**Product**
A folding hexacopter camera drone for amateur film-makers and surveyors. They carry it to the site, fly it within minutes and want steady pictures all round.

**Business**
- 60,000 a year; a middle-priced product.
- We build consumer aircraft. We mould, cast, machine and paint, and assemble electronics. Suppliers cover sheet metal, composites, rubber, springs, motors, cells and printed parts.

**Flight**
- Hover for 21 minutes on one pack, at 210 W or less.
- Hover at 5,800 rpm or less, for noise.
- Take-off mass up to 2.2 kg.
- Land under control with one rotor stopped; heading may be lost.
- Hold position by satellite and sense obstacles ahead.

**Size**
- Turning rotors stay within an 800 mm circle.
- Packed, propellers off: 450 x 400 x 300 mm.

**Camera**
- Takes our 4K module: body 30 x 24 x 23 mm, lens barrel 22 mm, 52 g, 4 W.
- Looks all round, and from straight down to 15° above the horizon, with the aircraft leaning up to 35°.
- In level flight, no landing gear in view below 20° above the horizon.
- At least 40 mm above the ground after landing, however it points.
- Card and USB reachable without tools.

**Handling**
- Unfold, change the pack and change propellers without tools.
- A propeller must not lock on a motor that turns the wrong way.

**Power**
- 14.8 V packs, to suit our charger.
- Under 100 Wh, for cabin baggage; must pass UN 38.3.

**Environment**
- Outdoors in dry weather, 0 to 40 °C, with dust and grass.
- A hard landing puts 100 N on one skid without damage.

**Design reasoning**

## What the limits ask

I design for 1.95 kg, or 19.1 N. Each rotor carries 3.2 N in hover. With one rotor stopped, the opposite one idles too, and four carry 4.8 N each.

At 9,000 rpm a rotor gives 3.2 x (9,000/5,800)² = 7.7 N. That is the arm's load case. The 100 N landing slows 1.95 kg at about 5 g, which loads everything that hangs from the body.

| Question | Taken | Rejected, and why |
|---|---|---|
| Propeller | 230 mm | 180 mm: power rises with 1/diameter to 268 W, and speed to about 9,500 rpm |
| Fold | Downward, on a level pin | Sideways: the arm reaches 152 mm past its pin, but the next pin is only 87.5 mm away, so arms would have to stack |
| Arm beam | 12 x 10 mm carbon tube | Same section in glass-filled nylon: bends 1.3 mm at full thrust, against 0.16 mm |
| Arm loads | Inner frame | Shells: six arm slots and the battery's mouth cut them open |
| Legs | Retracting | Fixed: the struts cross the camera's horizon 108 mm out, in every sideways picture |

Larger propellers would also fit the 800 mm circle. I take the smaller size because it should meet noise and power with shorter arms. Rotors sit 237 mm from the centre, which leaves about 7 mm between neighbouring tips.

## Arms that thrust holds open

Each arm turns on a 3 mm pin, 11.5 mm under the shells' seam. Thrust pushes the arm up against a solid wall, so latch play cannot reach the rotor in flight. Full thrust gives 7.7 N x 158 mm = 1.2 N m at the pin, or about 76 N on the wall 16 mm above it. The sprung latch carries the arm's weight; its hook's load when one skid hits first must be worked out.

At the root's mouth the tube sees 7.7 x 118 / 88 mm³ = 10 MPa. Stiffness sets its size, not strength. Steel wires pin it in the root and a dowel pins it in the pod, so glue alone does not set the rotor's lean.

The hinge seat pulls on two screws, 8.5 mm from its inner edge: about 82 N each at full thrust. They enter deep bosses in the frame. Ribs carry opposite arms' moments across the battery bay.

## A propeller that fits one way

Three coned lugs turn 21° under ledges. Drag turns them further home, and two tabs on a sprung button stop them turning back. The cones centre the hub. Upright keys on the lugs keep it from turning home in an adapter of the other hand.

## Legs out of the picture

A gear motor drives an M3 screw. Its nut swings a slotted fork through 75°. The 0.5 mm pitch locks itself, so the leg needs neither brake nor holding current. The nut travels 17.6 mm, or 35 turns, in 2.5 s.

## Torque at each axis

| Axis | Needed | Available |
|---|---|---|
| Rotor, hover | below 35 W / 607 rad/s = 0.058 N m | 0.08 rated, 0.15 peak |
| Rotor, one stopped | below 0.087 N m | peak, for the landing only |
| Leg | about 45 g at 0.19 m = 0.08 N m | 0.3 N m rated |
| Gimbal pan | about 0.008 N m to reach 90°/s in 0.05 s | 0.02 N m rated |
| Gimbal roll, tilt | 0.12 kg, if 5 mm out of balance = 0.006 N m | 0.02 N m rated |

The lower rotor bearing takes the 7.7 N of thrust through a clip. The roll motor's bearings stand 7.5 mm apart and see about 7 and 8 N at rest, from some 120 g hanging 44 mm beyond the nearer one.

## Keeping the camera level

Three direct-drive motors avoid gear play. Tilt runs from −125° to +50°, which is the brief's range plus 35° of lean each way. Roll has 40° each way, and a slip ring makes pan endless. The camera sits 11 mm aside to balance the tilt motor.

Four hollow silicone balls of 0.5 N/mm carry about 255 g, so the gimbal hangs at √(2,000/0.255)/2π = 14 Hz. Hover shakes at 97 Hz, of which 1/(6.9² − 1) = 2% comes through; steady pictures are to be tested. Two pins catch the gimbal if a ball pulls out. It slides off a rail with four sprung contacts.

## Pack and wiring

Four 5.4 Ah pouch cells give 80 Wh. Cylindrical cells would be lighter, but full throttle draws 62 A through a single string. The case leaves the stack 11% room to swell. The pack slides out at the tail and meets a 90 A socket at the nose end.

Five wires run through each arm tube to one keyed plug, with a loop that the folding arm draws out. Thin bundles pass through the gimbal's hollow shafts. The satellite antenna lies under the top cap, with its compass at the tail end, away from the speed controllers. Two sonars look forward.

## Materials and processes

| Pieces | Material | Process, and what it asks |
|---|---|---|
| Shells, trim band, caps, gimbal and camera covers | PC-ABS | Moulded; draft, thin walls, rounded roots |
| Frame, seats, roots, arm latches, pods, adapters, propellers, leg fittings, gimbal rail | PA6-GF30 | Moulded; slides for cross bores, pods drilled and trunnions reamed afterwards |
| Battery case | PC-ABS V0 | Moulded, then welded |
| Battery latch, release buttons | acetal | Moulded; slides without grease |
| Power button, lamp lenses | PC | Moulded |
| Motor bases and bells, yokes | aluminium A380 | Die-cast; motor parts turned and tapped |
| Motor and gimbal shafts | stainless 303 | Turned and ground |
| Retract nuts | brass | Turned, drilled, tapped |
| Springs, keeper wires | stainless 304 | Coiled or bent |
| Dampers, skid sleeves | silicone, foam | Moulded round cores |
| Boards | FR4 | Reflow soldered |
| Tubes | carbon fibre | Bought, cut and drilled |

At 60,000 aircraft a year, moulds pay even for the single pieces. Windings, magnet rings, bearings, gear motors, cells, connectors, sensors, fan and screws are bought.

## Build and service

Motors, arms, legs, gimbal and pack are built and tested as units.

1. Sonars, antennas and frame go into the lower shell, the gimbal's rail under it.
2. Legs are screwed on from below, arms from above.
3. The main board goes in and the arms are plugged to it, then the flight controller.
4. The upper shell is plugged in beside the body and closed with six screws.
5. The gimbal slides on, then the pack and the propellers.

To change an arm, open the upper shell, pull one plug and undo two screws.

## Check against the brief

- **21 minutes at 210 W:** to be tested. It uses 73.5 Wh, or 92% of a fresh pack, so an aged pack will fall short. For 21 minutes from that too, the cells must grow; 100 Wh allows 6.7 Ah.
- **5,800 rpm:** to be tested; the propeller needs a thrust coefficient of 0.10.
- **2.2 kg:** 1.95 kg estimated; to be weighed.
- **One rotor stopped:** lift is there; control is to be tested. Heading will be lost.
- **Position and obstacles:** to be tested.
- **800 mm circle:** met, about 703 mm.
- **Packed size:** met, about 391 x 342 x 265 mm.
- **Camera module:** sizes met (room for the 30 x 24 x 23 mm body, 22.1 mm bore); cooling its 4 W at 40 °C must be worked out.
- **Camera angles:** the movement is met at both ends of tilt and roll. Tail and skids leave the view once the nose has turned to it, but the propellers don't. With a fixed heading it would be missed in steep leans: looking aft in a 35° backward lean, the tail hides what lies more than about 4° above the horizon; looking toward the low side in a 35° sideways lean, a raised skid lies just under the horizon. The ends of the raised skids stand lowest, about 25° up, which leaves 25 - 15 = 10° for leaning. So when the aircraft leans more than 10° toward the side to which the camera looks, the flight controller must turn the nose there (not in the model yet), which takes tail and skids out of the way. The lowest parts straight ahead, the sonars, sit 122 mm above the camera and 58 mm in front of it, or about 64° up, and 15 + 35 = 50° is needed. The front propellers turn close by on both sides of that line. Their tips reach 241 mm above the camera and 280 mm in front of it, or about 41° up, so in a 35° forward lean they cross the picture from about 41 - 35 = 6° above the horizon. Half a turn takes about 2 s at the pan motor's 90°/s; until it ends, the tail or a skid can still cross the view. Both gaps stay open. To clear the propellers, the gimbal would have to hang about 95 mm lower, on longer legs that no longer pack within 300 mm, and the turn would still take its time. So the buyer must be asked to allow both.
- **Clear picture:** met; raised skids stay about 25° above the camera's horizon, and 20° is asked. In fast, leaning flight, the body, skids or propellers can enter the picture.
- **Ground clearance:** not shown; about 42 mm, for 40 mm asked, with the lens down, the camera rolled, the dampers sagging and the legs' play taken up. Squeezed foam and bent struts take more: that sum is due, and longer struts if it fails.
- **Card and USB:** met, through a window in the camera's cover.
- **Tool-free handling, wrong-hand propellers:** met; all catches work by hand, and keys that reach 8.8 mm above the motor stop at ledges 7.9 mm above it. Setting up is to be timed.
- **14.8 V, under 100 Wh:** met, 80 Wh. UN 38.3 is to be tested.
- **0 to 40 °C, dust, grass:** to be tested. The body is vented and the motors are open, so rain is excluded.
- **100 N on one skid:** to be tested. The leg's fork is the weak spot, at an estimated 85 MPa with the load in mid-skid. A hit on one end also twists the strut and bends the trunnion, which must be calculated before release.
- **Cost:** not costed; a middle price is still to be shown.

One more risk: an arm with about 85 g at its end rings near 120 Hz, between hover and full speed, or closer to hover if the hinge gives. With one rotor stopped, the other four turn at 5,800 x √1.5 = 7,100 rpm, or 118 Hz, so a stiffer tube must move it. It needs a shake test.

design.py (build123d, millimetres) builds the pieces and their assembly, and ends with product, the parts list, where each made piece names the folder of its shop programs. Its other words: bodies: what moves as one, the first standing still; joins: how the copies of a body hold; joints: a tree, each at 0 in the pose drawn; stops: copies that meet at the end of a range; loops: pins that close a linkage; couples: gears, screws, belts and cables; springs: their two ends; cables: drawn only; order: each copy with the way it comes from, and how far; show: about six seconds of the product at work; yearly: how many are made in a year; spec: the ratings, loads, sizes and flows of such a product; drives: what moves each axis; tools: tool points with their payload; balances: it walks, flies, swims or balances. Part 1 of 4:

FILE: design.py
"""Folding hexacopter camera drone, ready to fly. The nose points to -Y; body pieces have their origin on the seam of the shells."""

import math
from functools import cache

from build123d import *


CUT, KEEP = Mode.SUBTRACT, Mode.INTERSECT
SIDES = (1, -1)
DRAFT, LEAD_IN = 1, 0.3
SHUT_OFF, RIB_ROOT = 3.3, 0.5  # the lean of an opening's edge where a mould shuts steel on steel, and the radius at the root of ribs and bosses
DECK = 235  # the seam above the floor
SCREW_PILOT, SCREW_CLEAR, SCREW_HEAD, BOSS_D = 1.75, 2.6, 4.8, 5  # for 2.2 mm thread-forming screws
M2_CLEAR, M3_CLEAR = 2.4, 3.4
PIN_D, PIN_TIGHT, PIN_REAMED, PIN_FREE = 3, 2.97, 3.03, 3.15  # knurled pivot pins and their bores
TUBE_D, SKID_D, TUBE_WALL, BOND = 12, 10, 1, 0.1
CATCH_TRAVEL = 2.2  # of all sprung catches

# Shells: half outlines from nose to tail, and the crown's two radii
WALL, CROWN_WALL, SEAM, FRAME_T = 1.6, 2, 0.2, 2
SEAM_LINE = [(0, -99.5), (18, -96.5), (34, -87), (48, -69), (59, -49), (66.5, -24), (69.5, 0), (67, 25), (57.5, 54), (45, 72), (26, 86.5), (0, 90)]
CREASE_Z, PANELS = 16, (3, 6, 9, 13, 16, 19, 25)  # the flanks' panels meet inside the shoulders
CREASE_LINE = [(0, -93), (16, -90.5), (30, -81), (40, -64), (47, -47), (52, -23), (53.5, 0), (53, 24), (49.5, 49), (39.5, 63), (24, 77), (0, 81)]
BELLY_Z, BELLY_R = -49, 5
UNDER_BELLY = BELLY_Z - 3
BELLY_LINE = [(0, -85), (14, -83), (25, -76), (32, -62), (35, -44), (36, -22), (36, 0), (36, 25), (36, 53), (33.5, 71), (24, 83.5), (0, 87.5)]
CROWN_Y, CROWN_Z, CROWN_ALONG, CROWN_ACROSS, CREASE_R = 5, 26.6, 290, 170, 3
GROOVE_R, GROOVE_END, GROOVE_ROWS = 2.4, 12.5, ((-66, -0.5), (-12, 1.75), (18, 1.35))  # y and depth
LIP_R, LIP_ARC = 1.6, ((-24, 87), (0, 90), (24, 87))  # the bead over the battery
EDGE_R = 0.6  # at the mouths of shoulders, roots and pods
VENT_W = 2
VENTS = [((54.5, -14.5), (55.5, -15.5)), ((53.5, -19.5), (58, -22)), ((53.2, -24), (60.5, -28.5)), ((52.5, -28.5), (60, -33.3)), ((51.8, -33.3), (58.4, -37.6)), ((51, -37.8), (56.6, -41.7)), ((50.2, -42.3), (54.8, -45.7))]
BELLY_VENTS = [((37, y), (43, y)) for y in (39, 44, 49, 54)]
SHELL_SCREWS = [(s * x, y) for x, y in ((51, 31), (47, -30), (14, -73)) for s in SIDES]
WELL_D, PILOT_RING = 7.4, (0.1, 1.2, 1.6)  # the lower shell's screw wells; play, wall and height of the frame's pilots for both shells

# Trim band with its two grilles
TRIM_T, TRIM_GAP, GRILLE_W = 1, 0.15, 1.5
TRIM_GATE, GATE_POCKET = (48, 39.3), (1.3, 7, 0.15)  # each leg's gate, and the pocket in the recess's edge that takes its vestige
TRIM_OUTER = [(0, -91), (12, -89.8), (22.5, -86), (27.5, -78.5), (33.7, -60), (38.7, -40), (42.5, -20), (45.3, 0), (47.5, 30), (47.5, 45), (45, 52.5), (36, 62.5), (26, 71.5)]
TRIM_INNER = [(0, -79), (11, -78.5), (20, -76.7), (25, -71.5), (29.3, -60), (34.6, -40), (38.3, -20), (41, 0), (42.2, 22), (41, 32), (36, 39), (26, 46.5)]
GRILLE = [((28.3, 48), (31, 63.5)), ((31.2, 46), (34.6, 60.5)), ((34, 44), (38, 57)), ((36.7, 42), (41.2, 53.5)), ((39, 39.7), (44, 50)), ((41, 37), (45.3, 44.5)), ((42.7, 33.3), (45.5, 37.5)), ((44, 28), (45.4, 31))]

# Antenna cap on its plinth, and the power button
CAP_W, CAP_L, CAP_T, CAP_FULL, CAP_SLOPE, CAP_Y, CAP_Z = 41, 50, 1.2, 5, 8, 52.5, 25.8
CAP = Pos(0, CAP_Y, CAP_Z) * Rot(-CAP_SLOPE, 0, 0)
PLINTH_RIM, PLINTH_DEEP, PLINTH_SIDE, PLINTH_FRONT, PLINTH_REAR, PLINTH_BLEND = 1.2, 14, 6.5, 17, 7, 3
GPS_Y, GPS_Z, GPS_SIZE, GPS_SCREW_X, GPS_PLUG = 48, 15, (42, 46, 1.2), 17.5, (10, -17.5)
GPS_TAIL = 4  # the board runs on behind its antenna, so that the compass lies beyond the speed controllers
POWER_Y, POWER_D, POWER_STOP_Z, POWER_TRAVEL = -84.5, 7, 7.8, 0.3
SWITCH_Z, SWITCH_SIZE, SWITCH_SCREW_X, SWITCH_H = 2, (26, 10, 1.2), 9, 4.3
POWER_FLANGE = (SWITCH_Z + SWITCH_H, POWER_STOP_Z - 0.4)  # clear of the shell, so that the switch is never held down

# Arms: ARM lies on the tube's axis at the shoulder, POD in the middle of the pod's rim
ARM_ANGLES = (0, 60, 120, 180, 240, 300)
ARM_R, ARM_RISE, ARM_FOLD = 95, 15, 85
MOTOR_R, RIM_Z, MOTOR_LEAN = 240, 49.5, 6
ARM = Pos(ARM_R, 0, 0) * Rot(0, -ARM_RISE, 0)
POD = Pos(MOTOR_R, 0, RIM_Z) * Rot(0, -MOTOR_LEAN, 0)
MOUTH_S, MOUTH_HALF, MOUTH_TOP, SHOULDER_FLARE, SHOULDER_R, SHOULDER_BLEND = -1.5, 16.5, 13.8, 0.31, 5, 2.5
SHOULDER_ROOT = 58
SHOULDER_TOPS = {0: 10.7, 60: 7, 120: 7, 180: 10.7, 240: 17, 300: 17}  # heights at SHOULDER_ROOT
CHIN_R, CHIN_Z = 93.5, -19.5  # the lower shoulder ends upright
NOTCH_HALF, NOTCH_TOP = 10.9, 9.6
SLOT_HALF = 10.3  # under the chin; the arm's slot widens upward by the shut-off's lean
FLUTES, FLUTE_W, FLUTE_DEEP = [(71, 24), (75.3, 22.4), (79.6, 20.6), (84, 18.6)], 2.3, 0.35
PIVOT_R, PIVOT_Z, HEEL_R, HEEL_DRAFT = 87.5, -11.5, 83, 0.5
SEAT_R, SEAT_HALF, SEAT_Z, SEAT_GAP, SEAT_FRONT, SEAT_TOP = (80.5, 91.5), 13, -16, 10.15, -3.4, 12.3
EAR_R, EAR_T, EAR_SCREW, CABLE_WAY = 63, 3, (71.5, 8.2), 6.4
CATCH_S, CATCH_H, HOOK_HALF, HOOK_END, SPINE = -6.2, 9.5, 4, -9.5, (1.9, 8.4)
ROOT_ROWS = [(-16, 10.05, -15.5, 8.6, 6), (-8, 10.05, -15.5, 8.6, 6), (0, 9.7, -12.5, 8.5, 4.5), (10, 9.2, -9.6, 8.1, 3.6), (22, 8.3, -8.2, 7.6, 2.6), (31.5, 7.4, -7.4, 7.4, 2)]  # x, half width, bottom, top, fullness
TUBE_S, ROOT_WAY = (17, 131), (-5.6, -0.8)
ROOT_GATE, GATE_PAD = (-2, 10.1), 1.6  # the pad on which the root is gated lies in front of the seat, inside the shell's mouth
LATCH_S, LATCH_HALF, LATCH_TOP, LATCH_SKIRT, LATCH_PLAY, TONGUE_TOP = (1.2, 14), 6.3, 9.7, 2.8, 0.12, 5
WIRE_D, WIRE_HOLE, WIRE_BEND, WIRE_ENDS = 1, 1.05, 1.2, ((-2.4, 10.2, 5.5), (24, 8.35, 3.5))
WIRE_LEGS = (8, 5.5)  # the inner leg lies on the latch's tongue as its second stop; the outer one pins and clocks the tube
LATCH_PIN, LATCH_PIN_L = (11.6, 4.45), 16  # behind the wires
GUIDE_S, GUIDE_Y, GUIDE_FOOT = (5.6, 9.6), (3.9, 5.3), -1.4  # the latch's two guide legs
LATCH_FLOOR, LATCH_MIDDLE = LATCH_SKIRT - CATCH_TRAVEL, sum(LATCH_S) / 2
CATCH_SPRING = dict(wire=0.5, outer=4.6, active_coils=6, free_length=10, fitted_length=7.2)  # 3.6 N as fitted

# Motor pod
CUP_RIM, CUP_BORE, CUP_WAIST, CUP_FOOT = 16.9, 15.8, (17.8, -13), (15.3, -20.5)
CUP_FLOOR, LAMP_BORE, LAMP_Z, LAMP_SIZE, LENS_SEAT = (-13, -11), 13.7, -17, (25, 1), (14.3, -19)
SCREW_SEAT = 1.1  # the floor of a screw well over a board
LAMP_SCREWS, LAMP_LEADS = [(0, 8.5), (0, -8.5)], [(-9.5, 1.6), (-9.5, -1.6)]
NECK_ROWS = [(-39, 7.2, 2, -9.4), (-34, 7.4, 2.2, -7.8), (-29, 7.8, 2.7, -5.5), (-24, 8.5, 3.3, -2.9), (-20, 9.7, 3.6, -1), (-16, 12, 3.8, 0.2), (-12, 14, 3.4, 0.4), (-8, 14.4, 3, 0.4)]  # x, half width, fullness, top
NECK_MOUTH_S, NECK_UNDER = 114, 7.4
POD_PIN, POD_PIN_X, POD_PIN_TOP = (2, 5), -24, -5.1  # the dowel under the cap that clocks the pod on its tube
BADGE, BADGE_SIZE = Pos(-24.6, 0, -3.2) * Rot(0, -26.5, 0), (10.6, 8.6, 1.4)
VESTIGE = (3, 0.7)  # width and depth of the pockets for the gates of cap and lens
MOTOR_SCREWS = [(d * math.cos(math.radians(a)) / 2, d * math.sin(math.radians(a)) / 2) for a, d in ((45, 16), (135, 19), (225, 16), (315, 19))]  # 16 x 19 cross

# Rotor motor, from its mounting face
BASE_D, BASE_T, POST_D, POST_TOP, BEARING_Z = 24, 4, 9.5, 20.5, (0, 17.5)
BEARING_683, BEARING_684 = (3, 7, 3), (4, 9, 4)
STATOR_D, STACK_Z, WINDING, AIR_GAP = 22, (8.5, 19.5), 1.8, 0.3
BELL_D, BELL_SPIGOT, RING_Z, BELL_UNDER, BELL_TOP = 27.8, 26, (6, 21), 22.5, 26
REGISTER_D, REGISTER_H = 18, 1.2  # the turned step on the bell that centres the adapter
SHAFT_Z, SHAFT_TIGHT, CLIP, SHIM = (-2.1, 26), 0.03, (2.3, 6, 0.6), (4.2, 0.3)  # DIN 6799 clip

# Propeller adapter, from the bell's top, and the propeller
ADAPTER_D, ADAPTER_H, RECESS_D, RECESS_Z, ADAPTER_FLOOR, ADAPTER_SCREW_R = 25, 9, 18.5, 5.5, 4, 7.1
COLLAR_D, COLLAR_TOP, RELEASE_D, RELEASE_TOP, TAB_R, TAB_W, TAB_TOP = 10, 13.5, 7.5, 19, (5.4, 7.3), 3, 7.2
LUG_ANGLES, LUG_R, ENTRY_SPAN = (90, 210, 330), 11.1, 29
LUG_SPAN, LUG_TOP, LUG_CONE, LUG_GAP, KEY_SPAN, TWIST = 17, 7.9, 30, 0.5, 5, 21  # coned lugs, each with an upright key at its trailing end
RELEASE_SPRING = dict(wire=0.5, outer=4.6, active_coils=12, free_length=23, fitted_length=17.5)  # 3.6 N as fitted
HUB_FOOT, HUB_TOP, BLADE_Z = RECESS_Z + 0.3, 16.5, 13.2
BLADE_LAND = 0.6  # the thinnest trailing edge that fills
BLADE_ROWS = [(7, 5.4, 4.3, 3, 8), (13, 7.6, 4, 1.8, 14), (22, 15.5, 3, 0.9, 22), (34, 24, 2.5, BLADE_LAND, 24), (50, 27, 2.3, BLADE_LAND, 20), (70, 23.5, 2, BLADE_LAND, 14.5), (90, 18, 1.7, BLADE_LAND, 11.5),
              (105, 13, 1.5, BLADE_LAND, 10), (115, 7, 1.3, BLADE_LAND, 9)]  # radius, width, thickness, trailing edge, angle
CAMBER, BLADE_TURN = 0.05, (LUG_GAP + KEY_SPAN) / 2  # of the width; the blades stand clear of the lugs below them
ROTOR_PHASE = 120

# Legs: from the pivot, X outward
LEG_X, LEG_Z, LEG_SPLAY, LEG_LIFT = 46, -45, 30, 75
FOAM_D, FOAM_L, SKID_HALF = 24, 53, 146
LEG_L = (DECK + LEG_Z - FOAM_D / 2) / math.cos(math.radians(LEG_SPLAY))
TEE_HALF, TEE_SLEEVE_D, TEE_TOP, TEE_FLOOR, SOCKET_D, TEE_SCREW_Z, TEE_SEAT = 17, 13.6, 43, 16.5, 15.4, 34, 7.3
TEE_SLOTS = (3.1, 1.6)  # pitch and width
TEE_SCREW_L = 19  # through the strut, into a boss on the inner side
CASE_LEFT, CASE_RIGHT, CASE_TOP, CASE_FOOT = -18.2, 6.5, -FRAME_T - LEG_Z, -18.6
CASE_OUTLINE = [(CASE_LEFT, CASE_TOP), (CASE_RIGHT, CASE_TOP), (CASE_RIGHT, -3), (3, -7), (-6.5, CASE_FOOT), (CASE_LEFT, CASE_FOOT)]
CASE_HALF, CASE_ROOM, CASE_SCREWS, CASE_MOUNT, MOUNT_T = 7.9, 6.2, ((0, 14), (0, 32)), (-15.7, 12), 2
CASE_R, CASE_MOUTH = 1.5, (-7, 8)  # the case's outside edges, and where its walls end at the trunnion's mouth
SCREW_X, GEARBOX_Z, GEAR_MOTOR, LEAD, FORK_L, FORK_GAP, NUT_D, NUT_PIN_D = -11.5, 14, (10, 12, 24), 0.5, 15.8, 2.5, 6, 3.5
SCREW_TIP, THRUST_DISC, THRUST_COLLAR, ENCODER, NUT_SLOT = -16, (5, 1), (6, 2), (8, 4.5), NUT_PIN_D + 0.15
TRUNNION_HALF, TRUNNION_SOCKET, STRUT_KEY = 6, (12, 14, 33), (2, 2.5)
FORK_OUTLINE = [(0, -4.7), (11, -6.9), (FORK_L, -3.3), (FORK_L, 3.3), (11, 5.1), (0, 4.7)]  # the deep prong carries the ground's load: 85 MPa at 100 N on one skid
RETRACT_SCREWS = [(s * (LEG_X + CASE_MOUNT[0]), t * CASE_MOUNT[1]) for t in SIDES for s in SIDES]
NUT_Z = -SCREW_X * math.tan(math.radians(LEG_LIFT / 2))

# Centre frame, boards, battery and sensors
RIB_T, RIB_H, RIB_Z, ARM_RIB, CROSS_RIBS = 1.8, 3.5, -13, 8.1, ((12.5, 44), (21, 36), (29, 40), (37, 30), (56, 19))  # each cross rib's y and half length
MAIN_Z, MAIN_T, MAIN_SCREWS = 4, 1.6, [(s * 36, y) for y in (21, -21) for s in SIDES]
MAIN_OUTLINE = [(15, -66.5), (19, -59.5), (42, -43), (42, -26), (54, -21), (54, 21), (42, 26), (42, 43), (17, 61)]  # right half
LEADS_R, LAMP_PAD, MAIN_PLUGS = 51, 4.5, {"satellite": (0, 22.5), "receiver": (0, 57), "retract": (47, 17.3), "sonar": (7.9, -50.8), "button": (0, -50.8), "gimbal": (-7.4, -50.8)}
ARM_SOCKET, ARM_PLUG_H, LEAD_NOTCH = (4.4, 22, 3), 5.4, (54.5, 8)  # each arm's socket and plug, and the board's notch for its leads
PILOT_Y, PILOT_SIZE, HEADER_X, HEADER, HEADER_H = -2, (36, 36, 1.2), 14, (5, 20.3), (4.5, 2.5)  # flight controller on low 2.54 mm sockets and pin headers
PILOT_SCREWS, STANDOFF_D = [(-14, 14.5), (9.5, -15)], 4.35  # they meet their standoffs one way round only
IMU_AT, IMU_PAD, IMU_WEIGHT, IMU_SIZE, BAROMETER_AT = (-4, -12), (8, 8, 3), (18, 18, 2), (18, 18, 0.8), (-5, 12)  # the inertial sensor floats on foam at about 40 Hz
BAY_HALF, BAY_Z, BAY_Y, BATTERY_WALL, LID_T = 24.3, (-44.5, -2.4), (-57.5, 81.5), 1.3, 1.3  # the cells have 11% of room to swell
SEAT_BOSS_Z = -8.6  # the end of the bosses for the hinge seats' screws
BAY_WALL, BAY_WALL_END = BAY_HALF + 0.3, 62.2  # the frame's two walls beside the battery end in the ribs of the slanted arms
TUB_EDGE, RUNNER_RAMP, CATCH_Y, CATCH_RIBS = 0.8, 9, 84.3, (-3.4, 0, 3.4)  # lead-ins of the battery, and the ribs that its latch catches on
CELL, GUARD, GUARD_Y = (44, 128, 8.9), (22, 4, 22), -53.3  # a cell, and the protection module
CELL_TAB_X = 16  # each cell's two tabs; every other cell lies turned over, so both ends of the pack are on the right
TAIL_Y, TAIL_SAG, HANDLE_HALF = 94.5, 3.5, 11
PLUG, PLUG_Z, PLUG_PIN, PLUG_SCREW = (8, 7.5, -15), -10, (3.6, 4.5, 6), (10.5, -62)
TERMINAL_X, TERMINAL_D, NOSE_NOTCH = 4.5, 5.5, (8.5, -69.7)  # the socket's two M3 posts, and the frame's notch in front of them
SONAR_X, SONAR_Y, SONAR_Z, SONAR = 13, -98, -25, (10, 7)
DRIVER_Y, SONAR_DRIVER, STATUS_Y, STATUS_LAMP, STATUS_D = -74, (18, 12, 4), 62, (14, 14, 2), 9  # on the belly's floor
WHIP_FOOT, WHIP_TIP, WHIP_D, WHIP_STEM = (42, -45, -39), (68, -57.5, -45), 2.2, (3.4, 12)
RECEIVER_Y, RECEIVER, COAX_HOLE = 72, (26, 18, 5), (42.5, 36)

PAN_Y, RAIL, RAIL_NECK, RAIL_SCREW_Y, RAIL_SPIGOT, RAIL_SEAT = -40, (14, 22, 5.5), 11, 15, 1.2, 3
RAIL_SCREWS = [(0, PAN_Y + s * RAIL_SCREW_Y) for s in SIDES]
SPRUE_AT, SPRUE_D = (6.5, PAN_Y + 13), 3  # the lower shell's sprue leaves a pip in one of the rail's pockets
PLATE_T, DAMPER_XY, DAMPER_D, DAMPER_NECK, DAMPER_H = 2, (26, 22), 14, 6, 10
DAMPER_WALL, DAMPER_BORE = 1, 3.4  # hollow balls of 35 Shore A, 0.5 N/mm each: the gimbal hangs at 14 Hz
RAIL_RAMP = (5, 1.3)  # the lead-in on the flange's front end
PLATE_Z = BELLY_Z - RAIL[2] - 0.1
CARRIER_Z = PLATE_Z - PLATE_T - DAMPER_H
HOUSING, HOUSING_SCREWS, GIMBAL_BOARD = (20, 26, 14), [(s * 12, t * 19) for s in SIDES for t in SIDES], (35, 47, 1)
PAN_Z = CARRIER_Z - PLATE_T - HOUSING[2]
SERVO_D, SERVO_H, SERVO_BASE_T, SERVO_POST, SERVO_BEARINGS, SERVO_STACK, SERVO_SCREW_R, SERVO_BORE = 28, 17.5, 3, 11.5, (1.5, 9), (6.5, 11.5), 8.5, 2.6
YOKE_T, YOKE_D, YOKE_HALF, YOKE_RIB, YOKE_BEND, YOKE_LEADS = 2, 30, 7, 3, 12, 10.8
PAN_DROP, ROLL_BACK, BALL_D, BALL_FLAT = 53, 37, 56, 22  # from the crossing of the axes, and the camera's ball
ROLL_RANGE, TILT_RANGE, STOP_R, FINGER_R = (-40, 40), (-125, 50), (15.3, 17.2), 19  # tilt points from 90 down to 15 up at 35 degrees of lean; the hard stops lie a little beyond the ranges
SERVO_PILOT, SERVO_STUB, SERVO_STUB_HOLE = (8.9, 6.6, 1), 1.8, 4.1  # a spigot in each base's bore and the shaft's end in what the bell carries centre the motors
CAMERA_SHIFT = 11  # off the roll axis, to balance the tilt motor
LENS_D, LENS_FRONT, BALL_SCREWS, BALL_VENTS = 22, 31, ((12.5, 16), (-12.5, -16)), [((z, z / 2 - 14), (z, 14 - z / 2)) for z in (7, 10)]
COOLER_Y, SINK, FAN, BALL_INLETS = 2, (20, 20, 5), (20, 20, 4), (-4, 0, 4, 8)  # the fan draws through the ball's underside and blows out through the cover's vents
CARD_NOSE = ((-4.5, 8.5), 3)  # the camera's microSD and micro-USB mouths
CAMERA_Z = PAN_Z - SERVO_H - PAN_DROP


def tan(degrees):
    return math.tan(math.radians(degrees))


def polar(radius, degrees):
    return radius * math.cos(math.radians(degrees)), radius * math.sin(math.radians(degrees))


def both(half):
    """A closed outline from its right half, whose ends lie on the centre line."""
    return [*half, *((-x, y) for x, y in half[-2:0:-1])]


def post(d, z0, z1, at=(0, 0), draft=DRAFT):
    """A round boss or pin, d across at z0, that narrows toward z1."""
    plane, high = Plane((*at, z0), x_dir=(1, 0, 0), z_dir=(0, 0, z1 - z0)), abs(z1 - z0)
    return Solid.make_cone(d / 2, d / 2 - high * tan(draft), high, plane) if draft else Solid.make_cylinder(d / 2, high, plane)


def block(xs, ys, z0, z1, r=0, draft=DRAFT):
    """A pad or pocket over xs and ys at z0, with corner radius r, that narrows toward z1."""
    with BuildPart() as pad:
        for z, less in ((z0, 0), (z1, abs(z1 - z0) * tan(draft))):
            with BuildSketch(Plane((sum(xs) / 2, sum(ys) / 2, z))):
                size = abs(xs[1] - xs[0]) - 2 * less, abs(ys[1] - ys[0]) - 2 * less
                RectangleRounded(*size, max(r - less, r / 4)) if r else Rectangle(*size)
        loft(ruled=True)
    return pad.part


def prism(points, z0, z1, draft=0, plane=Plane.XY):
    """A polygon at z0 over the plane, drawn out to z1, that narrows by the draft: one angle, or one for each side."""
    ring = [Vector(*p) for p in points]
    turn = math.copysign(1, sum(a.cross(b).Z for a, b in zip(ring, ring[1:] + ring[:1])))
    inward = [Vector(0, 0, turn).cross(b - a).normalized() for a, b in zip(ring, ring[1:] + ring[:1])]
    insets = [abs(z1 - z0) * tan(angle) for angle in (draft if isinstance(draft, list) else [draft] * len(ring))]
    mitre = lambda a, b, u, v: (a + b) * ((u + v) / 2 / (1 + a.dot(b))) + ((a - b) * ((u - v) / 2 / (1 - a.dot(b))) if u != v else Vector())
    far = [p + mitre(inward[k - 1], inward[k], insets[k - 1], insets[k]) for k, p in enumerate(ring)]
    return Solid.make_loft([Wire.make_polygon([plane.from_local_coords((p.X, p.Y, z)) for p in outline]) for outline, z in ((ring, z0), (far, z1))], ruled=True)


def turned(profile, angle=360, start=0):
    """A profile of (radius, z) or (radius, z, corner radius), revolved about Z."""
    with BuildPart() as part:
        with BuildSketch(Plane.XZ.rotated((0, 0, start))) as section:
            Polygon(*[p[:2] for p in profile], align=None)
            for r, z, corner in (p for p in profile if len(p) == 3):
                fillet(section.vertices().sort_by_distance((r, z, 0))[0], corner)
        revolve(axis=Axis.Z, revolution_arc=angle)
    return part.part


def rooted_post(d, z0, z1, at):
    """A drafted boss that stands on a flat face at z0, with a radius at its root."""
    high, foot = z1 - z0, d / 2 + 2 * RIB_ROOT
    sunk = -math.copysign(RIB_ROOT, high)
    return Pos(*at, z0) * turned([(0, sunk), (foot, sunk), (foot, 0), (d / 2, 0, RIB_ROOT), (d / 2 - abs(high) * tan(DRAFT), high), (0, high)])


def corners(shape, inside=True):
    """The edges at which two faces meet in a sharp inside, or outside, corner."""
    sides = {}
    for face in shape.faces():
        for edge in face.edges():
            sides.setdefault(edge, []).append((face, edge))
    found = ShapeList()
    for (first, edge), (second, _) in (pair for pair in sides.values() if len(pair) == 2):
        middle = edge.position_at(0.5)
        bend = first.normal_at(middle).cross(second.normal_at(middle)).dot(edge.tangent_at(0.5))
        if (-bend if inside else bend) > 0.2:
            found.append(edge)
    return found


def round_corners(builder, radius, where=lambda middle: True, inside=True):
    """Rounds those sharp corners whose middle lies in the given place."""
    fillet(corners(builder.part, inside).filter_by(lambda edge: where(edge.position_at(0.5))), radius)


def oblong(inner, outer, z0, z1):
    return [(inner, z0), (outer, z0), (outer, z1), (inner, z1)]


def ring(inner, outer, z0, z1, angle=360, middle=180):
    """A tube between two radii, or a sector of it about the angle middle."""
    return turned(oblong(inner, outer, z0, z1), angle, middle - angle / 2)


def collar(inner, outer, z0, z1, inside, outside):
    """A tube with its inside and outside edges chamfered."""
    points = [(inner, z0 + inside), (inner + inside, z0), (outer - outside, z0), (outer, z0 + outside), (outer, z1 - outside), (outer - outside, z1), (inner + inside, z1), (inner, z1 - inside)]
    return turned(list(dict.fromkeys(points)))


def slots(ends, width, z0, z1, draft=0):
    """Round-ended slots between pairs of points, on both sides of the centre line."""
    with BuildPart() as part:
        with BuildSketch(Plane.XY.offset(z0)):
            for a, b in ends:
                for s in SIDES:
                    SlotCenterPoint((s * (a[0] + b[0]) / 2, (a[1] + b[1]) / 2), (s * b[0], b[1]), width)
        extrude(amount=z1 - z0, taper=draft)
    return part.solids()


def section(x, wide, z0, z1, full, mid=0):
    """An outline across X: widest at mid, from where it leans in by the draft. full: 2 is an ellipse, 6 nearly square."""
    edges = []
    for high in (z1 - mid, z0 - mid):
        lean, n = tan(2) * abs(high), full if high > 0 else min(full, 3 + (full - 3) / 2)
        turns = [math.pi * k / 12 for k in range(13)]
        rays = [(abs(math.cos(t)) ** n + abs(math.sin(t)) ** n) ** (-1 / n) for t in turns]
        points = [(x, (wide - lean * r * math.sin(t)) * r * math.cos(t), mid + high * r * round(math.sin(t), 9)) for t, r in zip(turns, rays)]
        edges.append(Edge.make_spline(points, [Vector(0, -lean, way * high).normalized() for way in (1, -1)]))
    return Wire(edges)


def squircle(wide, long, y, z):
    """The antenna cap's outline: a rectangle with bowed sides."""
    rays = [(t, (abs(math.cos(t)) ** CAP_FULL + abs(math.sin(t)) ** CAP_FULL) ** (-1 / CAP_FULL)) for t in (math.pi * (k + 6) / 12 for k in range(24))]
    return Wire([Edge.make_spline([(wide / 2 * r * math.cos(t), y + long / 2 * r * math.sin(t), z) for t, r in rays], periodic=True, parameters=list(range(25)))])


def waterline(line, z, inset, leans):
    """A closed shell outline at height z, set in by a wall that leans as far as leans says at each point."""
    points = [Vector(x, y, z) for x, y in both(line)]
    normals = [Vector(0, 0, 1).cross(b - a).normalized() for a, b in zip(points[-1:] + points, points[1:] + points[:1])]
    points = [p + n * inset * math.hypot(1, lean) for p, n, lean in zip(points, normals, leans + leans[-2:0:-1])]
    count = len(points)
    ways = [(points[(k + 1) % count] - points[k - 1]).normalized() for k in range(count)]
    return Wire([Edge.make_spline([points[k % count] for k in range(a, b + 1)], [ways[a], ways[b % count]]) for a, b in zip(PANELS, PANELS[1:])])


def between(a, b, share):
    return [(p[0] + (q[0] - p[0]) * share, p[1] + (q[1] - p[1]) * share) for p, q in zip(a, b)]


def leaning(a, b, high):
    return [math.dist(p, q) / high for p, q in zip(a, b)]


@cache
def crown(drop=0):
    """All that lies under the crown, lowered by drop: an arc across, swept along an arc."""
    with BuildPart() as under:
        with BuildSketch(Plane.XZ.offset(-CROWN_Y)):
            with BuildLine():
                edge = CROWN_Z - drop - CROWN_ACROSS + math.sqrt(CROWN_ACROSS**2 - 80**2)
                arc = ThreePointArc((-80, edge), (0, CROWN_Z - drop), (80, edge))
                Polyline(arc @ 1, (80, -40), (-80, -40), arc @ 0)
            make_face()
        axis = Axis((0, CROWN_Y, CROWN_Z - CROWN_ALONG), (1, 0, 0))
        revolve(axis=axis, revolution_arc=50)
    return under.part.rotate(axis, -25)


def shoulder(top, inset=0):
    """An upper shoulder along X, from inside the shell to its mouth."""
    mouth = (ARM * Pos(MOUTH_S, 0, MOUTH_TOP)).position.X
    with BuildPart() as part:
        for x in (SHOULDER_ROOT - 12, CHIN_R + 6):
            wide = MOUTH_HALF + (CHIN_R - x) * SHOULDER_FLARE - inset * 1.05
            high = top + (MOUTH_TOP - top) * (x - SHOULDER_ROOT) / (mouth - SHOULDER_ROOT) - inset
            with BuildSketch(Plane.YZ.offset(x)) as across:
                Polygon((-wide - 3 * tan(9), -3), (wide + 3 * tan(9), -3), (wide - high * tan(9), high), (high * tan(9) - wide, high), align=None)
                fillet(across.vertices().group_by(Axis.Y)[-1], SHOULDER_R - inset)
        loft(ruled=True)
        split(bisect_by=Plane(ARM * Plane.YZ.offset(MOUTH_S - inset).location), keep=Keep.BOTTOM)
        if inset != FLUTE_DEEP:
            fillet(part.faces().sort_by(Axis.X)[-1].edges().sort_by(Axis.Z)[1:], WALL / 2 if inset else EDGE_R)
    return part.part


def plinth(inset=0):
    """The antenna cap's plinth, in the cap's place."""
    wide, long = CAP_W + 2 * (PLINTH_RIM - inset * 1.2), CAP_L + 2 * (PLINTH_RIM - inset * 1.35)
    rings = [squircle(wide + 2 * PLINTH_SIDE * k, long + (PLINTH_FRONT + PLINTH_REAR) * k, (PLINTH_REAR - PLINTH_FRONT) * k / 2, -PLINTH_DEEP * k) for k in (1, inset * 1.6 / PLINTH_DEEP)]
    body = Solid.make_loft(rings, ruled=True)
    return CAP * (body.fillet(inset / 2, body.edges().group_by(Axis.Z)[-1]) if inset else body)


def flanks(inset=0):
    leans = leaning(SEAM_LINE, CREASE_LINE, CREASE_Z)
    return Solid.make_loft([waterline(between(SEAM_LINE, CREASE_LINE, z / CREASE_Z), z, inset, leans) for z in (-2, 30)], ruled=True)


def groove(wall=0):
    """The round groove along the crown, which runs out toward the nose, or with a wall the bead under it."""
    middle = lambda y, deep: (y, CROWN_Z - CROWN_ALONG + math.sqrt(CROWN_ALONG**2 - (y - CROWN_Y) ** 2) + GROOVE_R - deep)
    radius = GROOVE_R + wall
    with BuildPart() as part:
        with BuildLine(Plane.YZ) as path:
            ThreePointArc(*(middle(*row) for row in GROOVE_ROWS))
        with BuildSketch(Plane(path.line @ 0, x_dir=Vector(1, 0, 0).cross(path.line % 0), z_dir=path.line % 0)):
            Circle(radius)
        sweep(path=path.line)
        add(block((-radius - 0.2, radius + 0.2), (GROOVE_ROWS[0][0] - 10, GROOVE_END + wall), 10, 35, radius, 0), mode=KEEP)
    return part.part


def tail_lip():
    with BuildPart() as lip:
        with BuildLine(Plane.XY.offset(-0.3)) as path:
            ThreePointArc(*LIP_ARC)
        with BuildSketch(Plane(path.line @ 0, x_dir=(0, 0, -1), z_dir=path.line % 0)):
            Circle(LIP_R)
        sweep(path=path.line)
        fillet(lip.faces().filter_by(GeomType.PLANE).edges(), LIP_R - 0.4)
    return lip.part


def upper_bosses():
    """Place and foot of the bosses for the shell screws, the satellite board and the switch board."""
    return [(at, 0) for at in SHELL_SCREWS] + [((s * x, y), z) for x, y, z in ((GPS_SCREW_X, GPS_Y, GPS_Z), (SWITCH_SCREW_X, POWER_Y, SWITCH_Z)) for s in SIDES]


@cache
def upper_skin():
    """The upper shell's outer body. It runs on below the seam."""
    flutes = Compound([block((x - FLUTE_W / 2, x + FLUTE_W / 2), (-long / 2, long / 2), 9, 20, 1, 0) for x, long in FLUTES]) - shoulder(SHOULDER_TOPS[0], FLUTE_DEEP)
    with BuildPart() as part:
        add(flanks())
        add(crown(), mode=KEEP)
        fillet(part.faces().sort_by(Axis.Z)[-1].edges(), CREASE_R)
        add(plinth())
        fillet(part.edges(Select.NEW), PLINTH_BLEND)
        # The front shoulders run out into the crown; side and rear ones are blended in
        add([Rot(0, 0, a) * shoulder(top) for a, top in SHOULDER_TOPS.items() if top > CREASE_Z])
        add([Rot(0, 0, a) * shoulder(top) for a, top in SHOULDER_TOPS.items() if top < CREASE_Z])
        fillet([e for e in part.edges(Select.NEW) if e.center().Z > -1.9], SHOULDER_BLEND)
        add(tail_lip())
        # Recesses for trim and cap, the centre groove and the grip flutes
        trim = trim_outline(TRIM_GAP) - crown(TRIM_T + 0.05)
        cap = CAP * Solid.make_loft([squircle(CAP_W + more, CAP_L + more, 0, z) for more, z in ((-0.2, -CAP_T), (0.6, 1))], ruled=True)
        add([trim, cap, groove(), flutes, Rot(0, 0, 180) * flutes], mode=CUT)
        (x, y), (wide, long, deep) = TRIM_GATE, GATE_POCKET
        add([pocket - crown(TRIM_T + 0.05 + deep) for pocket in slots([((x, y - (long - wide) / 2), (x, y + (long - wide) / 2))], wide, 10, 30)], mode=CUT)
    return part.part


@cache
def upper_room():
    """The room inside the upper shell, less its bosses."""
    with BuildPart() as part:
        add(flanks(WALL))
        add(crown(CROWN_WALL + 0.1), mode=KEEP)
        fillet(part.faces().sort_by(Axis.Z)[-1].edges(), CREASE_R - WALL)
        under_trim = trim_outline(1.2) - crown(CROWN_WALL + 0.3)
        add([plinth(WALL), *(Rot(0, 0, a) * shoulder(top, WALL) - (under_trim if top > CREASE_Z else None) for a, top in SHOULDER_TOPS.items())])
        add([post(BOSS_D - 0.2, z, 30, at, -0.7) for at, z in upper_bosses()] + [post(POWER_D + 3, POWER_STOP_Z, 30, (0, POWER_Y), -0.7)], mode=CUT)
        # All roots are rounded but those of the bosses that stand in the front shoulders' folds and against the plinth's blend
        fillet([e for e in part.edges(Select.NEW) if all(abs(e.center().Y - y) > BOSS_D for y in (SHELL_SCREWS[2][1], GPS_Y))], RIB_ROOT)
        add(groove(WALL), mode=CUT)
        add([post(SCREW_PILOT + 0.07, z - 0.1, z + 6.3, at, 0.6) for at, z in upper_bosses()])
    return part.part


def upper_openings():
    """Air slots, the six mouths, and the openings for the antenna and the power button."""
    mouth = ARM * Rot(0, 90, 0) * block((-NOTCH_TOP, 12), (-NOTCH_HALF, NOTCH_HALF), MOUTH_S - 2.5, MOUTH_S + 2, 3, 0)
    return [*slots(VENTS, VENT_W, 2, 30), *slots(GRILLE, GRILLE_W + 0.2, 2, 30), *(Rot(0, 0, a) * mouth for a in ARM_ANGLES),
            block((-14, 14), (CAP_Y - 17, CAP_Y + 17), 15, 35, 4, 0), post(POWER_D + 0.5, POWER_STOP_Z - 1, 20, (0, POWER_Y), 0.5)]


def chin(inset=0):
    """A lower shoulder along X."""
    with BuildPart() as part:
        for x in (SHOULDER_ROOT - 12, CHIN_R + 6):
            wide, low = MOUTH_HALF + (CHIN_R - x) * SHOULDER_FLARE - inset * 1.05, CHIN_Z + inset
            with BuildSketch(Plane.YZ.offset(x)) as across:
                Polygon((-wide - 3 * tan(3), 3), (-wide - low * tan(3), low), (wide + low * tan(3), low), (wide + 3 * tan(3), 3), align=None)
                fillet(across.vertices().group_by(Axis.Y)[0], SHOULDER_R - 1 - inset)
        loft(ruled=True)
        split(bisect_by=Plane((CHIN_R - inset, 0, 0), z_dir=(1, 0, -tan(DRAFT))), keep=Keep.BOTTOM)
        if inset:
            round_corners(part, WALL / 2, lambda p: p.X > SEAT_R[0] and p.Z < 0, inside=False)
    return part.part


@cache
def hull(inset=0):
    """The lower shell's outer body, or with an inset the room inside it. It runs on above the seam."""
    leans = leaning(SEAM_LINE, BELLY_LINE, -BELLY_Z)
    line = lambda z, more=0: waterline(between(SEAM_LINE, BELLY_LINE, z / BELLY_Z), z, inset + more, leans)
    bilge = [(BELLY_Z + BELLY_R - (BELLY_R - inset) * rise, (BELLY_R - inset) * more) for rise, more in ((0, 0), (0.6, 0.1), (1, 0.45))]
    with BuildPart() as part:
        add([Solid.make_loft([line(2), line(*bilge[0])], ruled=True), Solid.make_loft([line(*row) for row in bilge])])
        add([Rot(0, 0, a) * chin(inset) for a in ARM_ANGLES])
        add(block((-120, 120), (-120, 120), 0.5 + inset / 4, 2 * BELLY_Z, 0, 0), mode=KEEP)
        round_corners(part, WALL / 2 + inset)
    return part.part


def trim_outline(grow=0):
    """The trim band seen from above, as an upright prism."""
    def edge(half, way):
        line = [Vector(p) for p in (*((-x, y) for x, y in half[:0:-1]), *half)]
        ways = [(b - a).normalized() for a, b in zip(line[:1] + line, line[1:] + line[-1:])]
        line = [p + Vector(0, 0, way * grow).cross(t) - Vector(math.copysign(grow, p.X) * (k in (0, len(line) - 1)), 0) for k, (p, t) in enumerate(zip(line, ways))]
        return line, [Edge.make_spline(line[k:k + 3], [ways[k], ways[k + 2]]) for k in range(0, len(line) - 2, 2)]

    (outer, outside), (inner, inside) = edge(TRIM_OUTER, -1), edge(TRIM_INNER, 1)
    with BuildPart() as part:
        with BuildSketch():
            make_face([*outside, *inside, *(Edge.make_line(outer[end], inner[end]) for end in (0, -1))])
        extrude(amount=40, dir=(0, 0, 1))
    return part.part


def make_upper_shell():
    with BuildPart() as shell:
        add(upper_skin())
        add([upper_room(), block((-120, 120), (-120, 120), 0, -10, 0, 0)], mode=CUT)
        add(upper_openings(), mode=CUT)
    return shell.part


def trim_blank():
    """The trim band's top face, and all that lies under it."""
    with BuildPart() as blank:
        add(trim_outline())
        add(crown(), mode=KEEP)
        add([*slots(GRILLE, GRILLE_W, 2, 30), post(POWER_D + 0.3, 0, 30, (0, POWER_Y), 0)], mode=CUT)
    return blank.part


def make_trim_band():
    with BuildPart() as band:
        add(trim_blank())
        add(crown(TRIM_T), mode=CUT)
    return band.part


def make_antenna_cap():
    with BuildPart() as cap:
        add(Solid.make_loft([squircle(CAP_W + more, CAP_L + more, 0, z) for more, z in ((-0.4, -CAP_T), (-0.2, -0.3), (-1.6, 0.4))], ruled=True))
    return cap.part


def make_power_button():
    with BuildPart() as button:
        add(post(POWER_D - 0.1, POWER_FLANGE[1], 20, (0, POWER_Y), 0.5))
        add(crown(-0.3), mode=KEEP)
        add(post(POWER_D + 2, *POWER_FLANGE, (0, POWER_Y)))
        # Two cored pockets leave a web that bears on the switch
        add([block((s * 0.7, s * 2.2), (POWER_Y - 1.4, POWER_Y + 1.4), POWER_FLANGE[0], 10.8) for s in SIDES], mode=CUT)
    return button.part


def tact_switch():
    """Its body, and its plunger with the collar that the cover holds."""
    foot, cover = 2.4, 3
    plunger = turned([(0, foot), (2.2, foot), (2.2, cover), (1.75, cover), (1.75, SWITCH_H), (0, SWITCH_H)])
    return slab((6, 6, 3.5), 0.3) - post(3.6, foot, 4, draft=0) - post(4.5, foot - POWER_TRAVEL, cover, draft=0), plunger


def sonar_place(side):
    """On a transducer's face, Z forward."""
    return Pos(side * SONAR_X, SONAR_Y, SONAR_Z) * Rot(90, 0, 0)


@cache
def lower_skin():
    """The lower shell's outer body with its sonar sockets, antenna bosses, the rail's spigots, the sprue's pip and the screw wells."""
    with BuildPart() as part:
        add(hull())
        add([sonar_place(s) * post(SONAR[0] + 3, 0, -SONAR[1] - 4, draft=-2) for s in SIDES])
        fillet(part.edges(Select.NEW), WALL / 2)
        add([post(WHIP_STEM[0] + 3.4, WHIP_FOOT[2] + 2, -24, (s * WHIP_FOOT[0], WHIP_FOOT[1]), -1) for s in SIDES])
        add([post(BOSS_D - 0.4, BELLY_Z + 0.5, BELLY_Z - RAIL_SPIGOT, at) for at in RAIL_SCREWS] + [post(SPRUE_D, BELLY_Z - RAIL_SPIGOT, BELLY_Z + 0.5, SPRUE_AT, -DRAFT)])
        add([post(SCREW_HEAD, -FRAME_T - 2, UNDER_BELLY, at, -0.6) for at in SHELL_SCREWS], mode=CUT)
    return part.part


@cache
def lower_room():
    """The room inside the lower shell, less its screw wells, the battery's ramped runners, catch ribs and guides, antenna sleeves, and the bosses for retracts and rail."""
    with BuildPart() as part:
        add(hull(WALL))
        wells = [post(WELL_D, -FRAME_T, UNDER_BELLY, at, -0.6) for at in SHELL_SCREWS]
        ramp = Plane((0, BAY_Y[1] - 2 - RUNNER_RAMP, BAY_Z[0]), z_dir=(0, 2.2, RUNNER_RAMP))
        runners = [block((s * 15, s * 16.2), (BAY_Y[0], BAY_Y[1] - 2), BAY_Z[0], UNDER_BELLY, 0, -1).split(ramp, Keep.BOTTOM) for s in SIDES]
        guides = [block((s * (BAY_HALF + 0.1), s * (BAY_HALF + 1.3)), ys, BAY_Z[0] + 6.5, UNDER_BELLY, 0, -0.5) for s in SIDES for ys in ((-54, -12), (12, 72))]
        bosses = [(at, BELLY_Z + 6) for at in RETRACT_SCREWS] + [(at, BAY_Z[0] - 0.3) for at in RAIL_SCREWS]
        for features in (wells, runners + guides, [post(BOSS_D - 0.2, top, BELLY_Z + 1, at, -1) for at, top in bosses]):
            add(features, mode=CUT)
            fillet(part.edges(Select.NEW), RIB_ROOT)
        catches = [block((x - 0.6, x + 0.6), (CATCH_Y, CATCH_Y + 6), BAY_Z[0] - 0.2, UNDER_BELLY, 0, -0.5) for x in CATCH_RIBS]
        sleeves = [post(WHIP_STEM[0] + 3, WHIP_FOOT[2] + WHIP_STEM[1] - 1, -45, (s * WHIP_FOOT[0], WHIP_FOOT[1]), -0.5) for s in SIDES]
        add(catches + sleeves, mode=CUT)
        # A pad backs the floor of each sonar's seat where the leaning wall runs out
        pads = [block((s * SONAR_X - SONAR[0] / 2, s * SONAR_X + SONAR[0] / 2), (SONAR_Y, SONAR_Y + SONAR[1] + 1.2), SONAR_Z + SONAR[0] / 2 + 1, SONAR_Z - SONAR[0] / 2, 1, -DRAFT) for s in SIDES]
        add(pads, mode=CUT)
        add([post(SCREW_PILOT, BELLY_Z - RAIL_SPIGOT * (at in RAIL_SCREWS), top + 0.1, at, 0) for at, top in bosses])
    return part.part


def sonar_seats():
    return [sonar_place(s) * turned([(0, 1), (SONAR[0] / 2 + 0.13, 1), (SONAR[0] / 2 + 0.05, -SONAR[1]), (3.5, -SONAR[1]), (3.4, -SONAR[1] - 6), (0, -SONAR[1] - 6)]) for s in SIDES]


def arm_slots():
    """The slots through which the arms fold. They run out past the chins."""
    return [Rot(0, 0, a) * block((HEEL_R - 0.6, CHIN_R + 2), (-SLOT_HALF, SLOT_HALF), CHIN_Z - 1, 1, 0, -SHUT_OFF) for a in ARM_ANGLES]


def lower_openings():
    """The battery's opening, arm slots, leg windows, air slots, and holes for screws, antennas, the status lamp and the gimbal's lead."""
    bay = prism([(-BAY_HALF + 0.1, BAY_Z[0] - 0.2), (BAY_HALF - 0.1, BAY_Z[0] - 0.2), (BAY_HALF + 0.5, 1), (-BAY_HALF - 0.5, 1)], -95, -BAY_Y[1] + 1.5, plane=Plane.XZ)
    window = block((LEG_X + CASE_LEFT - 0.2, LEG_X + CASE_RIGHT + 0.2), (-CASE_HALF - 0.2, CASE_HALF + 0.2), UNDER_BELLY, -16, 0, -0.5)
    holes = [post(SCREW_CLEAR, -1, -6, at, 0) for at in SHELL_SCREWS]
    holes += [post(WHIP_STEM[0] + 0.1, -45, -20, (s * WHIP_FOOT[0], WHIP_FOOT[1]), 0) for s in SIDES] + [post(STATUS_D + 0.2, UNDER_BELLY, BELLY_Z + 3, (0, STATUS_Y), 0)]
    return [bay, *arm_slots(), window, Rot(0, 0, 180) * window, *holes, *slots(BELLY_VENTS, VENT_W, UNDER_BELLY, -22), block((-5, 5), (PAN_Y - 4, PAN_Y + 4), BELLY_Z - 1, BELLY_Z + 3, 1, 0)]


def make_lower_shell():
    with BuildPart() as shell:
        add(lower_skin())
        add([lower_room(), block((-120, 120), (-120, 120), -SEAM, 10, 0, 0)], mode=CUT)
        add(lower_openings() + sonar_seats(), mode=CUT)
    return shell.part


def on_arm(angle, r, across):
    """A point of the plan, r out along an arm and across it."""
    return tuple((Rot(0, 0, angle) * Pos(r, across)).position)[:2]


SEAT_SCREWS = [on_arm(a, EAR_SCREW[0], s * EAR_SCREW[1]) for a in ARM_ANGLES for s in SIDES]


def seat_pilots():
    return [post(SCREW_PILOT, 0, -7.3, at, 0) for at in SEAT_SCREWS]

def pilots(d, way):
    """A ring with a lead-in takes one shell boss, and two cheeks the one across from it, so that shrinkage cannot jam them."""
    play, wall, high = PILOT_RING
    bore, first, second = d / 2 + play, SHELL_SCREWS[0], SHELL_SCREWS[3]
    profile = [(r, way * z) for r, z in ((bore, 0), (bore + wall, 0), (bore + wall - 0.05, high), (bore + 0.5, high), (bore + 0.03, high - 0.6))]
    along = math.degrees(math.atan2(second[1] - first[1], second[0] - first[0]))
    return Compound([Pos(first) * turned(profile), *(Pos(second) * Rot(0, 0, along + s * 90) * prism(profile, -2, 2, plane=Plane.XZ) for s in SIDES)])


def frame_plan():
    """The centre frame's plate from above, as an upright prism."""
    tab = lambda a: [on_arm(a, SEAT_R[0] - 0.1, s * SEAT_HALF) for s in (-1, 1)]
    outline = both([(0, -78), (19, -78), *tab(300), (49, -48), (56, -26), (66, -14), *tab(0), (66, 14), (59, 26), (56, 35), (49, 48), *tab(60), (23, 83), (0, 86)])
    with BuildPart() as plan:
        with BuildSketch():
            Polygon(*outline, align=None)
            # The arms' cable slots stop short of the bay's walls
            with PolarLocations(71, 6):
                SlotOverall(32, CABLE_WAY, mode=CUT)
            Rectangle(2 * (BAY_WALL + RIB_T + 0.3), 2 * BAY_WALL_END)
            RectangleRounded(40, 17, 4, mode=CUT)
            with Locations((0, -46.5), (0, 46.5)):
                RectangleRounded(24, 11, 4, mode=CUT)
            with Locations((0, PLUG_SCREW[1])):
                SlotOverall(2 * TERMINAL_X + TERMINAL_D + 0.6, TERMINAL_D + 0.6, mode=CUT)
            # The nose's notch passes the power button's plug and the leads from the belly
            with Locations((0, NOSE_NOTCH[1] - 8)):
                RectangleRounded(2 * NOSE_NOTCH[0], 16, 2, mode=CUT)
            with Locations([(s * (LEG_X + SCREW_X), 0) for s in SIDES]):
                SlotOverall(9, 5, mode=CUT)
            with Locations([(s * COAX_HOLE[0], COAX_HOLE[1]) for s in SIDES]):
                Circle(2.5, mode=CUT)
        extrude(amount=20, both=True)
    return plan.part


def make_centre_frame():
    clear = SHELL_SCREWS + [(s * PLUG_SCREW[0], PLUG_SCREW[1]) for s in SIDES]
    with BuildPart() as frame:
        add(block((-100, 100), (-100, 100), 0, -FRAME_T, 0, 0))
        # Below: the bay's two walls, and two ribs out to each hinge seat
        with BuildSketch(Plane.XY.offset(-FRAME_T)) as ribs:
            with PolarLocations(0, 6):
                with Locations([(0, s * (ARM_RIB + RIB_T / 2)) for s in SIDES]):
                    Rectangle(SEAT_R[0] - 1.5, RIB_T, align=(Align.MIN, Align.CENTER))
            Rectangle(2 * (BAY_WALL + RIB_T), 2 * BAY_WALL_END)
            Rectangle(2 * BAY_WALL, 200, mode=CUT)
        extrude(ribs.sketch, amount=-FRAME_T - RIB_Z, dir=(0, 0, -1), taper=0.7)
        # Two low ribs between those of each side arm frame a socket for the retract
        socket_ends = ((BAY_WALL + RIB_T / 2, LEG_X + CASE_LEFT - 0.15), (LEG_X + CASE_RIGHT + 0.15, LEG_X + CASE_RIGHT + 1.55))
        add([block((s * a, s * b), (-ARM_RIB - 0.6, ARM_RIB + 0.6), -1, -7, 0, 0.7) for a, b in socket_ends for s in SIDES])
        add([post(BOSS_D + 0.4, -1, SEAT_BOSS_Z, at) for at in SEAT_SCREWS])
        round_corners(frame, FRAME_T / 2, lambda p: p.Z > SEAT_BOSS_Z + 0.1)
        # Above: cross ribs that carry the arms' moment over the bay, and the main board's bosses
        add([block((-half, half), (s * y - RIB_T / 2, s * y + RIB_T / 2), 0, RIB_H) for y, half in CROSS_RIBS for s in SIDES])
        fillet(frame.edges(Select.LAST).group_by(Axis.Z)[0], RIB_ROOT)
        add([rooted_post(BOSS_D + 0.4, 0, MAIN_Z, at) for at in MAIN_SCREWS])
        add(frame_plan(), mode=KEEP)
        # Pilots locate the upper shell by its bosses and the lower one by its wells
        add([pilots(BOSS_D - 0.2, 1), Pos(0, 0, -FRAME_T) * pilots(WELL_D, -1)])
        add(seat_pilots() + [post(SCREW_PILOT, -3, 5, at, 0) for at in MAIN_SCREWS] + [post(SCREW_CLEAR, -3, 1, at, 0) for at in clear], mode=CUT)
    return frame.part


def arm_plane(s=None, h=None):
    """A plane across the arm at s, or along it at the height h, in the body's frame."""
    return Plane(ARM * (Plane.XY.offset(h) if s is None else Plane.YZ.offset(s)).location)


def heel(z):
    return HEEL_R + z * tan(HEEL_DRAFT)


def seat_room():
    """The fork's inside: room for the root, the hook's window and the cable's way."""
    with BuildPart() as room:
        add(block((heel(-20), 100), (-SEAT_GAP - 0.26, SEAT_GAP + 0.26), -20, 14, 0, HEEL_DRAFT))
        split(bisect_by=arm_plane(h=CATCH_H), keep=Keep.BOTTOM)
        add(block((heel(-20), 100), (-HOOK_HALF - 0.8, HOOK_HALF + 0.8), -20, 14, 0, HEEL_DRAFT).split(arm_plane(s=CATCH_S), Keep.BOTTOM))
        add(block((SEAT_R[0] - 2, HEEL_R + 1), (-CABLE_WAY / 2 - 0.3, CABLE_WAY / 2 + 0.3), -20, -1))
    return room.part


def hinge_bore(side):
    """One of the two bores for the hinge pin, with a lead-in on the seat's flank."""
    bore, flank = PIN_TIGHT / 2, SEAT_HALF + PIVOT_Z * tan(DRAFT)
    return Pos(PIVOT_R, 0, PIVOT_Z) * Rot(-90 * side, 0, 0) * turned([(0, SEAT_GAP - 1), (bore, SEAT_GAP - 1), (bore, flank - LEAD_IN), (bore + 2 * LEAD_IN, flank + LEAD_IN), (bore + 2 * LEAD_IN, 40), (0, 40)], start=90)


def make_hinge_seat():
    with BuildPart() as seat:
        add([block(SEAT_R, (-SEAT_HALF, SEAT_HALF), 0, z) for z in (14, SEAT_Z)])
        split(bisect_by=arm_plane(s=SEAT_FRONT), keep=Keep.BOTTOM)
        split(bisect_by=arm_plane(h=SEAT_TOP), keep=Keep.BOTTOM)
        # The ear that is screwed to the frame, with a gusset on both sides of each screw
        add(block((EAR_R, SEAT_R[0] + 1), (-SEAT_HALF + 0.2, SEAT_HALF - 0.2), 0, EAR_T))
        add([block((EAR_R + 1, SEAT_R[0] + 1), (s * y, s * (y + 1.7)), 1, 7.5).split(Plane((EAR_R + 1, 0, EAR_T + 0.3), z_dir=(-0.55, 0, 1)), Keep.BOTTOM) for s in SIDES for y in (3.9, 10.8)])
        # Two keys under it lie in the frame's slot
        add([block((EAR_R + 2, SEAT_R[0] - 2.5), (s * (CABLE_WAY / 2 - 1.3), s * (CABLE_WAY / 2 - 0.05)), 0, 0.4 - FRAME_T, 0, 3) for s in SIDES])
        add(seat_room(), mode=CUT)
        add([post(SCREW_CLEAR, -1, 4, (EAR_SCREW[0], s * EAR_SCREW[1]), 0) for s in SIDES], mode=CUT)
        add([hinge_bore(s) for s in SIDES], mode=CUT)
    return seat.part


def socket(d, floor, mouth):
    """The drafted bore for a bonded tube, along Z, with a lead-in at its mouth."""
    way, wide = math.copysign(1, mouth - floor), d / 2 + BOND / 3 + abs(mouth - floor) * tan(0.5)
    return turned([(0, floor), (d / 2 + BOND / 3, floor), (wide, mouth - 0.3 * way), (wide + 0.25, mouth + 0.1 * way), (0, mouth + 0.1 * way)])


def rounded_end(radius):
    """What the end of a tube's socket loses to its rounded edge. Z runs out of the mouth."""
    return post(2 * radius + 4, -2, 1, draft=0) - turned([(0, -2), (radius + 1.2, -2), (radius - 0.3, 0, EDGE_R), (0, 0)])


def root_tunnel():
    return Rot(0, 90, 0) * block((-ROOT_WAY[1], -ROOT_WAY[0]), (-5.8, 5.8), -18, TUBE_S[0], 1.5, 0.5)


ROOT_PIVOT = (ARM.inverse() * Pos(PIVOT_R, 0, PIVOT_Z)).position
ROOT_HOLES = [*((s, y - 1.15, h) for s, y, h in WIRE_ENDS), (LATCH_PIN[0], LATCH_PIN_L / 2 + 0.1, LATCH_PIN[1])]  # each with the foot of its lead-in


def root_holes(side):
    """The holes in one flank for the keeper wire and the latch's pin."""
    bore = WIRE_HOLE / 2
    return [Pos(s, 0, h) * Rot(-90 * side, 0, 0) * turned([(0, 3.5), (bore, 3.5), (bore, y), (bore + LEAD_IN, y + 0.5), (bore + LEAD_IN, 15), (0, 15)]) for s, y, h in ROOT_HOLES]


def guide_windows():
    return [block((GUIDE_S[0] - 0.02, GUIDE_S[1] + 0.02), (s * (GUIDE_Y[0] - 0.1), s * (GUIDE_Y[1] + 0.1)), ROOT_WAY[1] - 0.5, LATCH_FLOOR, 0, -0.5) for s in SIDES]


def root_flank():
    """The root's rear seen from the side: its heel bears on the seat under thrust, its sole when folded."""
    tilt = 90 - ARM_FOLD + HEEL_DRAFT
    sole = lambda r: PIVOT_Z - (PIVOT_R - heel(PIVOT_Z)) / math.cos(math.radians(tilt)) - (r - PIVOT_R) * tan(tilt)
    with BuildPart() as part:
        with BuildSketch(Plane(ARM.inverse() * Plane.XZ.location)) as flank:
            Polygon((heel(sole(HEEL_R)), sole(HEEL_R)), (140, sole(140)), (140, 30), (heel(30), 30), align=None)
            fillet(flank.vertices().sort_by(Axis.X)[0], 5.6)
        extrude(amount=15, both=True)
    return part.part


def make_arm_root():
    with BuildPart() as root:
        add(Solid.make_loft([section(*row) for row in ROOT_ROWS]))
        add(Pos(ROOT_ROWS[-1][0], 0, 0) * Rot(0, 90, 0) * rounded_end(ROOT_ROWS[-1][1]), mode=CUT)
        add(root_flank(), mode=KEEP)
        with Locations(ROOT_PIVOT):
            Cylinder(3, 2 * SEAT_GAP + 0.1, rotation=(90, 0, 0))
            Cylinder(PIN_FREE / 2, 30, rotation=(90, 0, 0), mode=CUT)
        add(block((ROOT_GATE[0] - GATE_PAD / 2, ROOT_GATE[0] + GATE_PAD / 2), (ROOT_GATE[1] - GATE_PAD, ROOT_GATE[1]), 0, GATE_PAD))
        # The latch's pocket with the spring's pip and the windows for its legs, and the slot for its tongue
        add(block((LATCH_S[0] - LATCH_PLAY, LATCH_S[1] + LATCH_PLAY), (-LATCH_HALF - LATCH_PLAY, LATCH_HALF + LATCH_PLAY), LATCH_FLOOR, 12, 3.2, -0.5), mode=CUT)
        add([block((-6, LATCH_S[0] + 2), (-HOOK_HALF - 0.2, HOOK_HALF + 0.2), LATCH_FLOOR, 12, 0, -0.5), block((-18, -4.6), (-6.2, 6.2), LATCH_FLOOR, 12, 1)], mode=CUT)
        add(post(3.3, LATCH_FLOOR, LATCH_FLOOR + 1.5, (LATCH_MIDDLE, 0), 5))
        add(guide_windows(), mode=CUT)
        # Tube socket, cable way and cored underside
        add([Rot(0, 90, 0) * socket(TUBE_D, TUBE_S[0], ROOT_ROWS[-1][0]), root_tunnel()], mode=CUT)
        add([block((-6, 4), (s * 0.8, s * 5.4), ROOT_WAY[0] - 1.6, -17, 1, -1) for s in SIDES], mode=CUT)
        add([hole for s in SIDES for hole in root_holes(s)], mode=CUT)
    return root.part


def latch_slot(side):
    """The slot in one skirt of the button: its lower end meets the pin."""
    s, h = LATCH_PIN
    return block((s - WIRE_D / 2 - 0.2, s + WIRE_D / 2 + 0.2), (side * 3.5, side * 20), h - WIRE_D / 2, h + WIRE_D / 2 + CATCH_TRAVEL + 0.25, 0, 0)
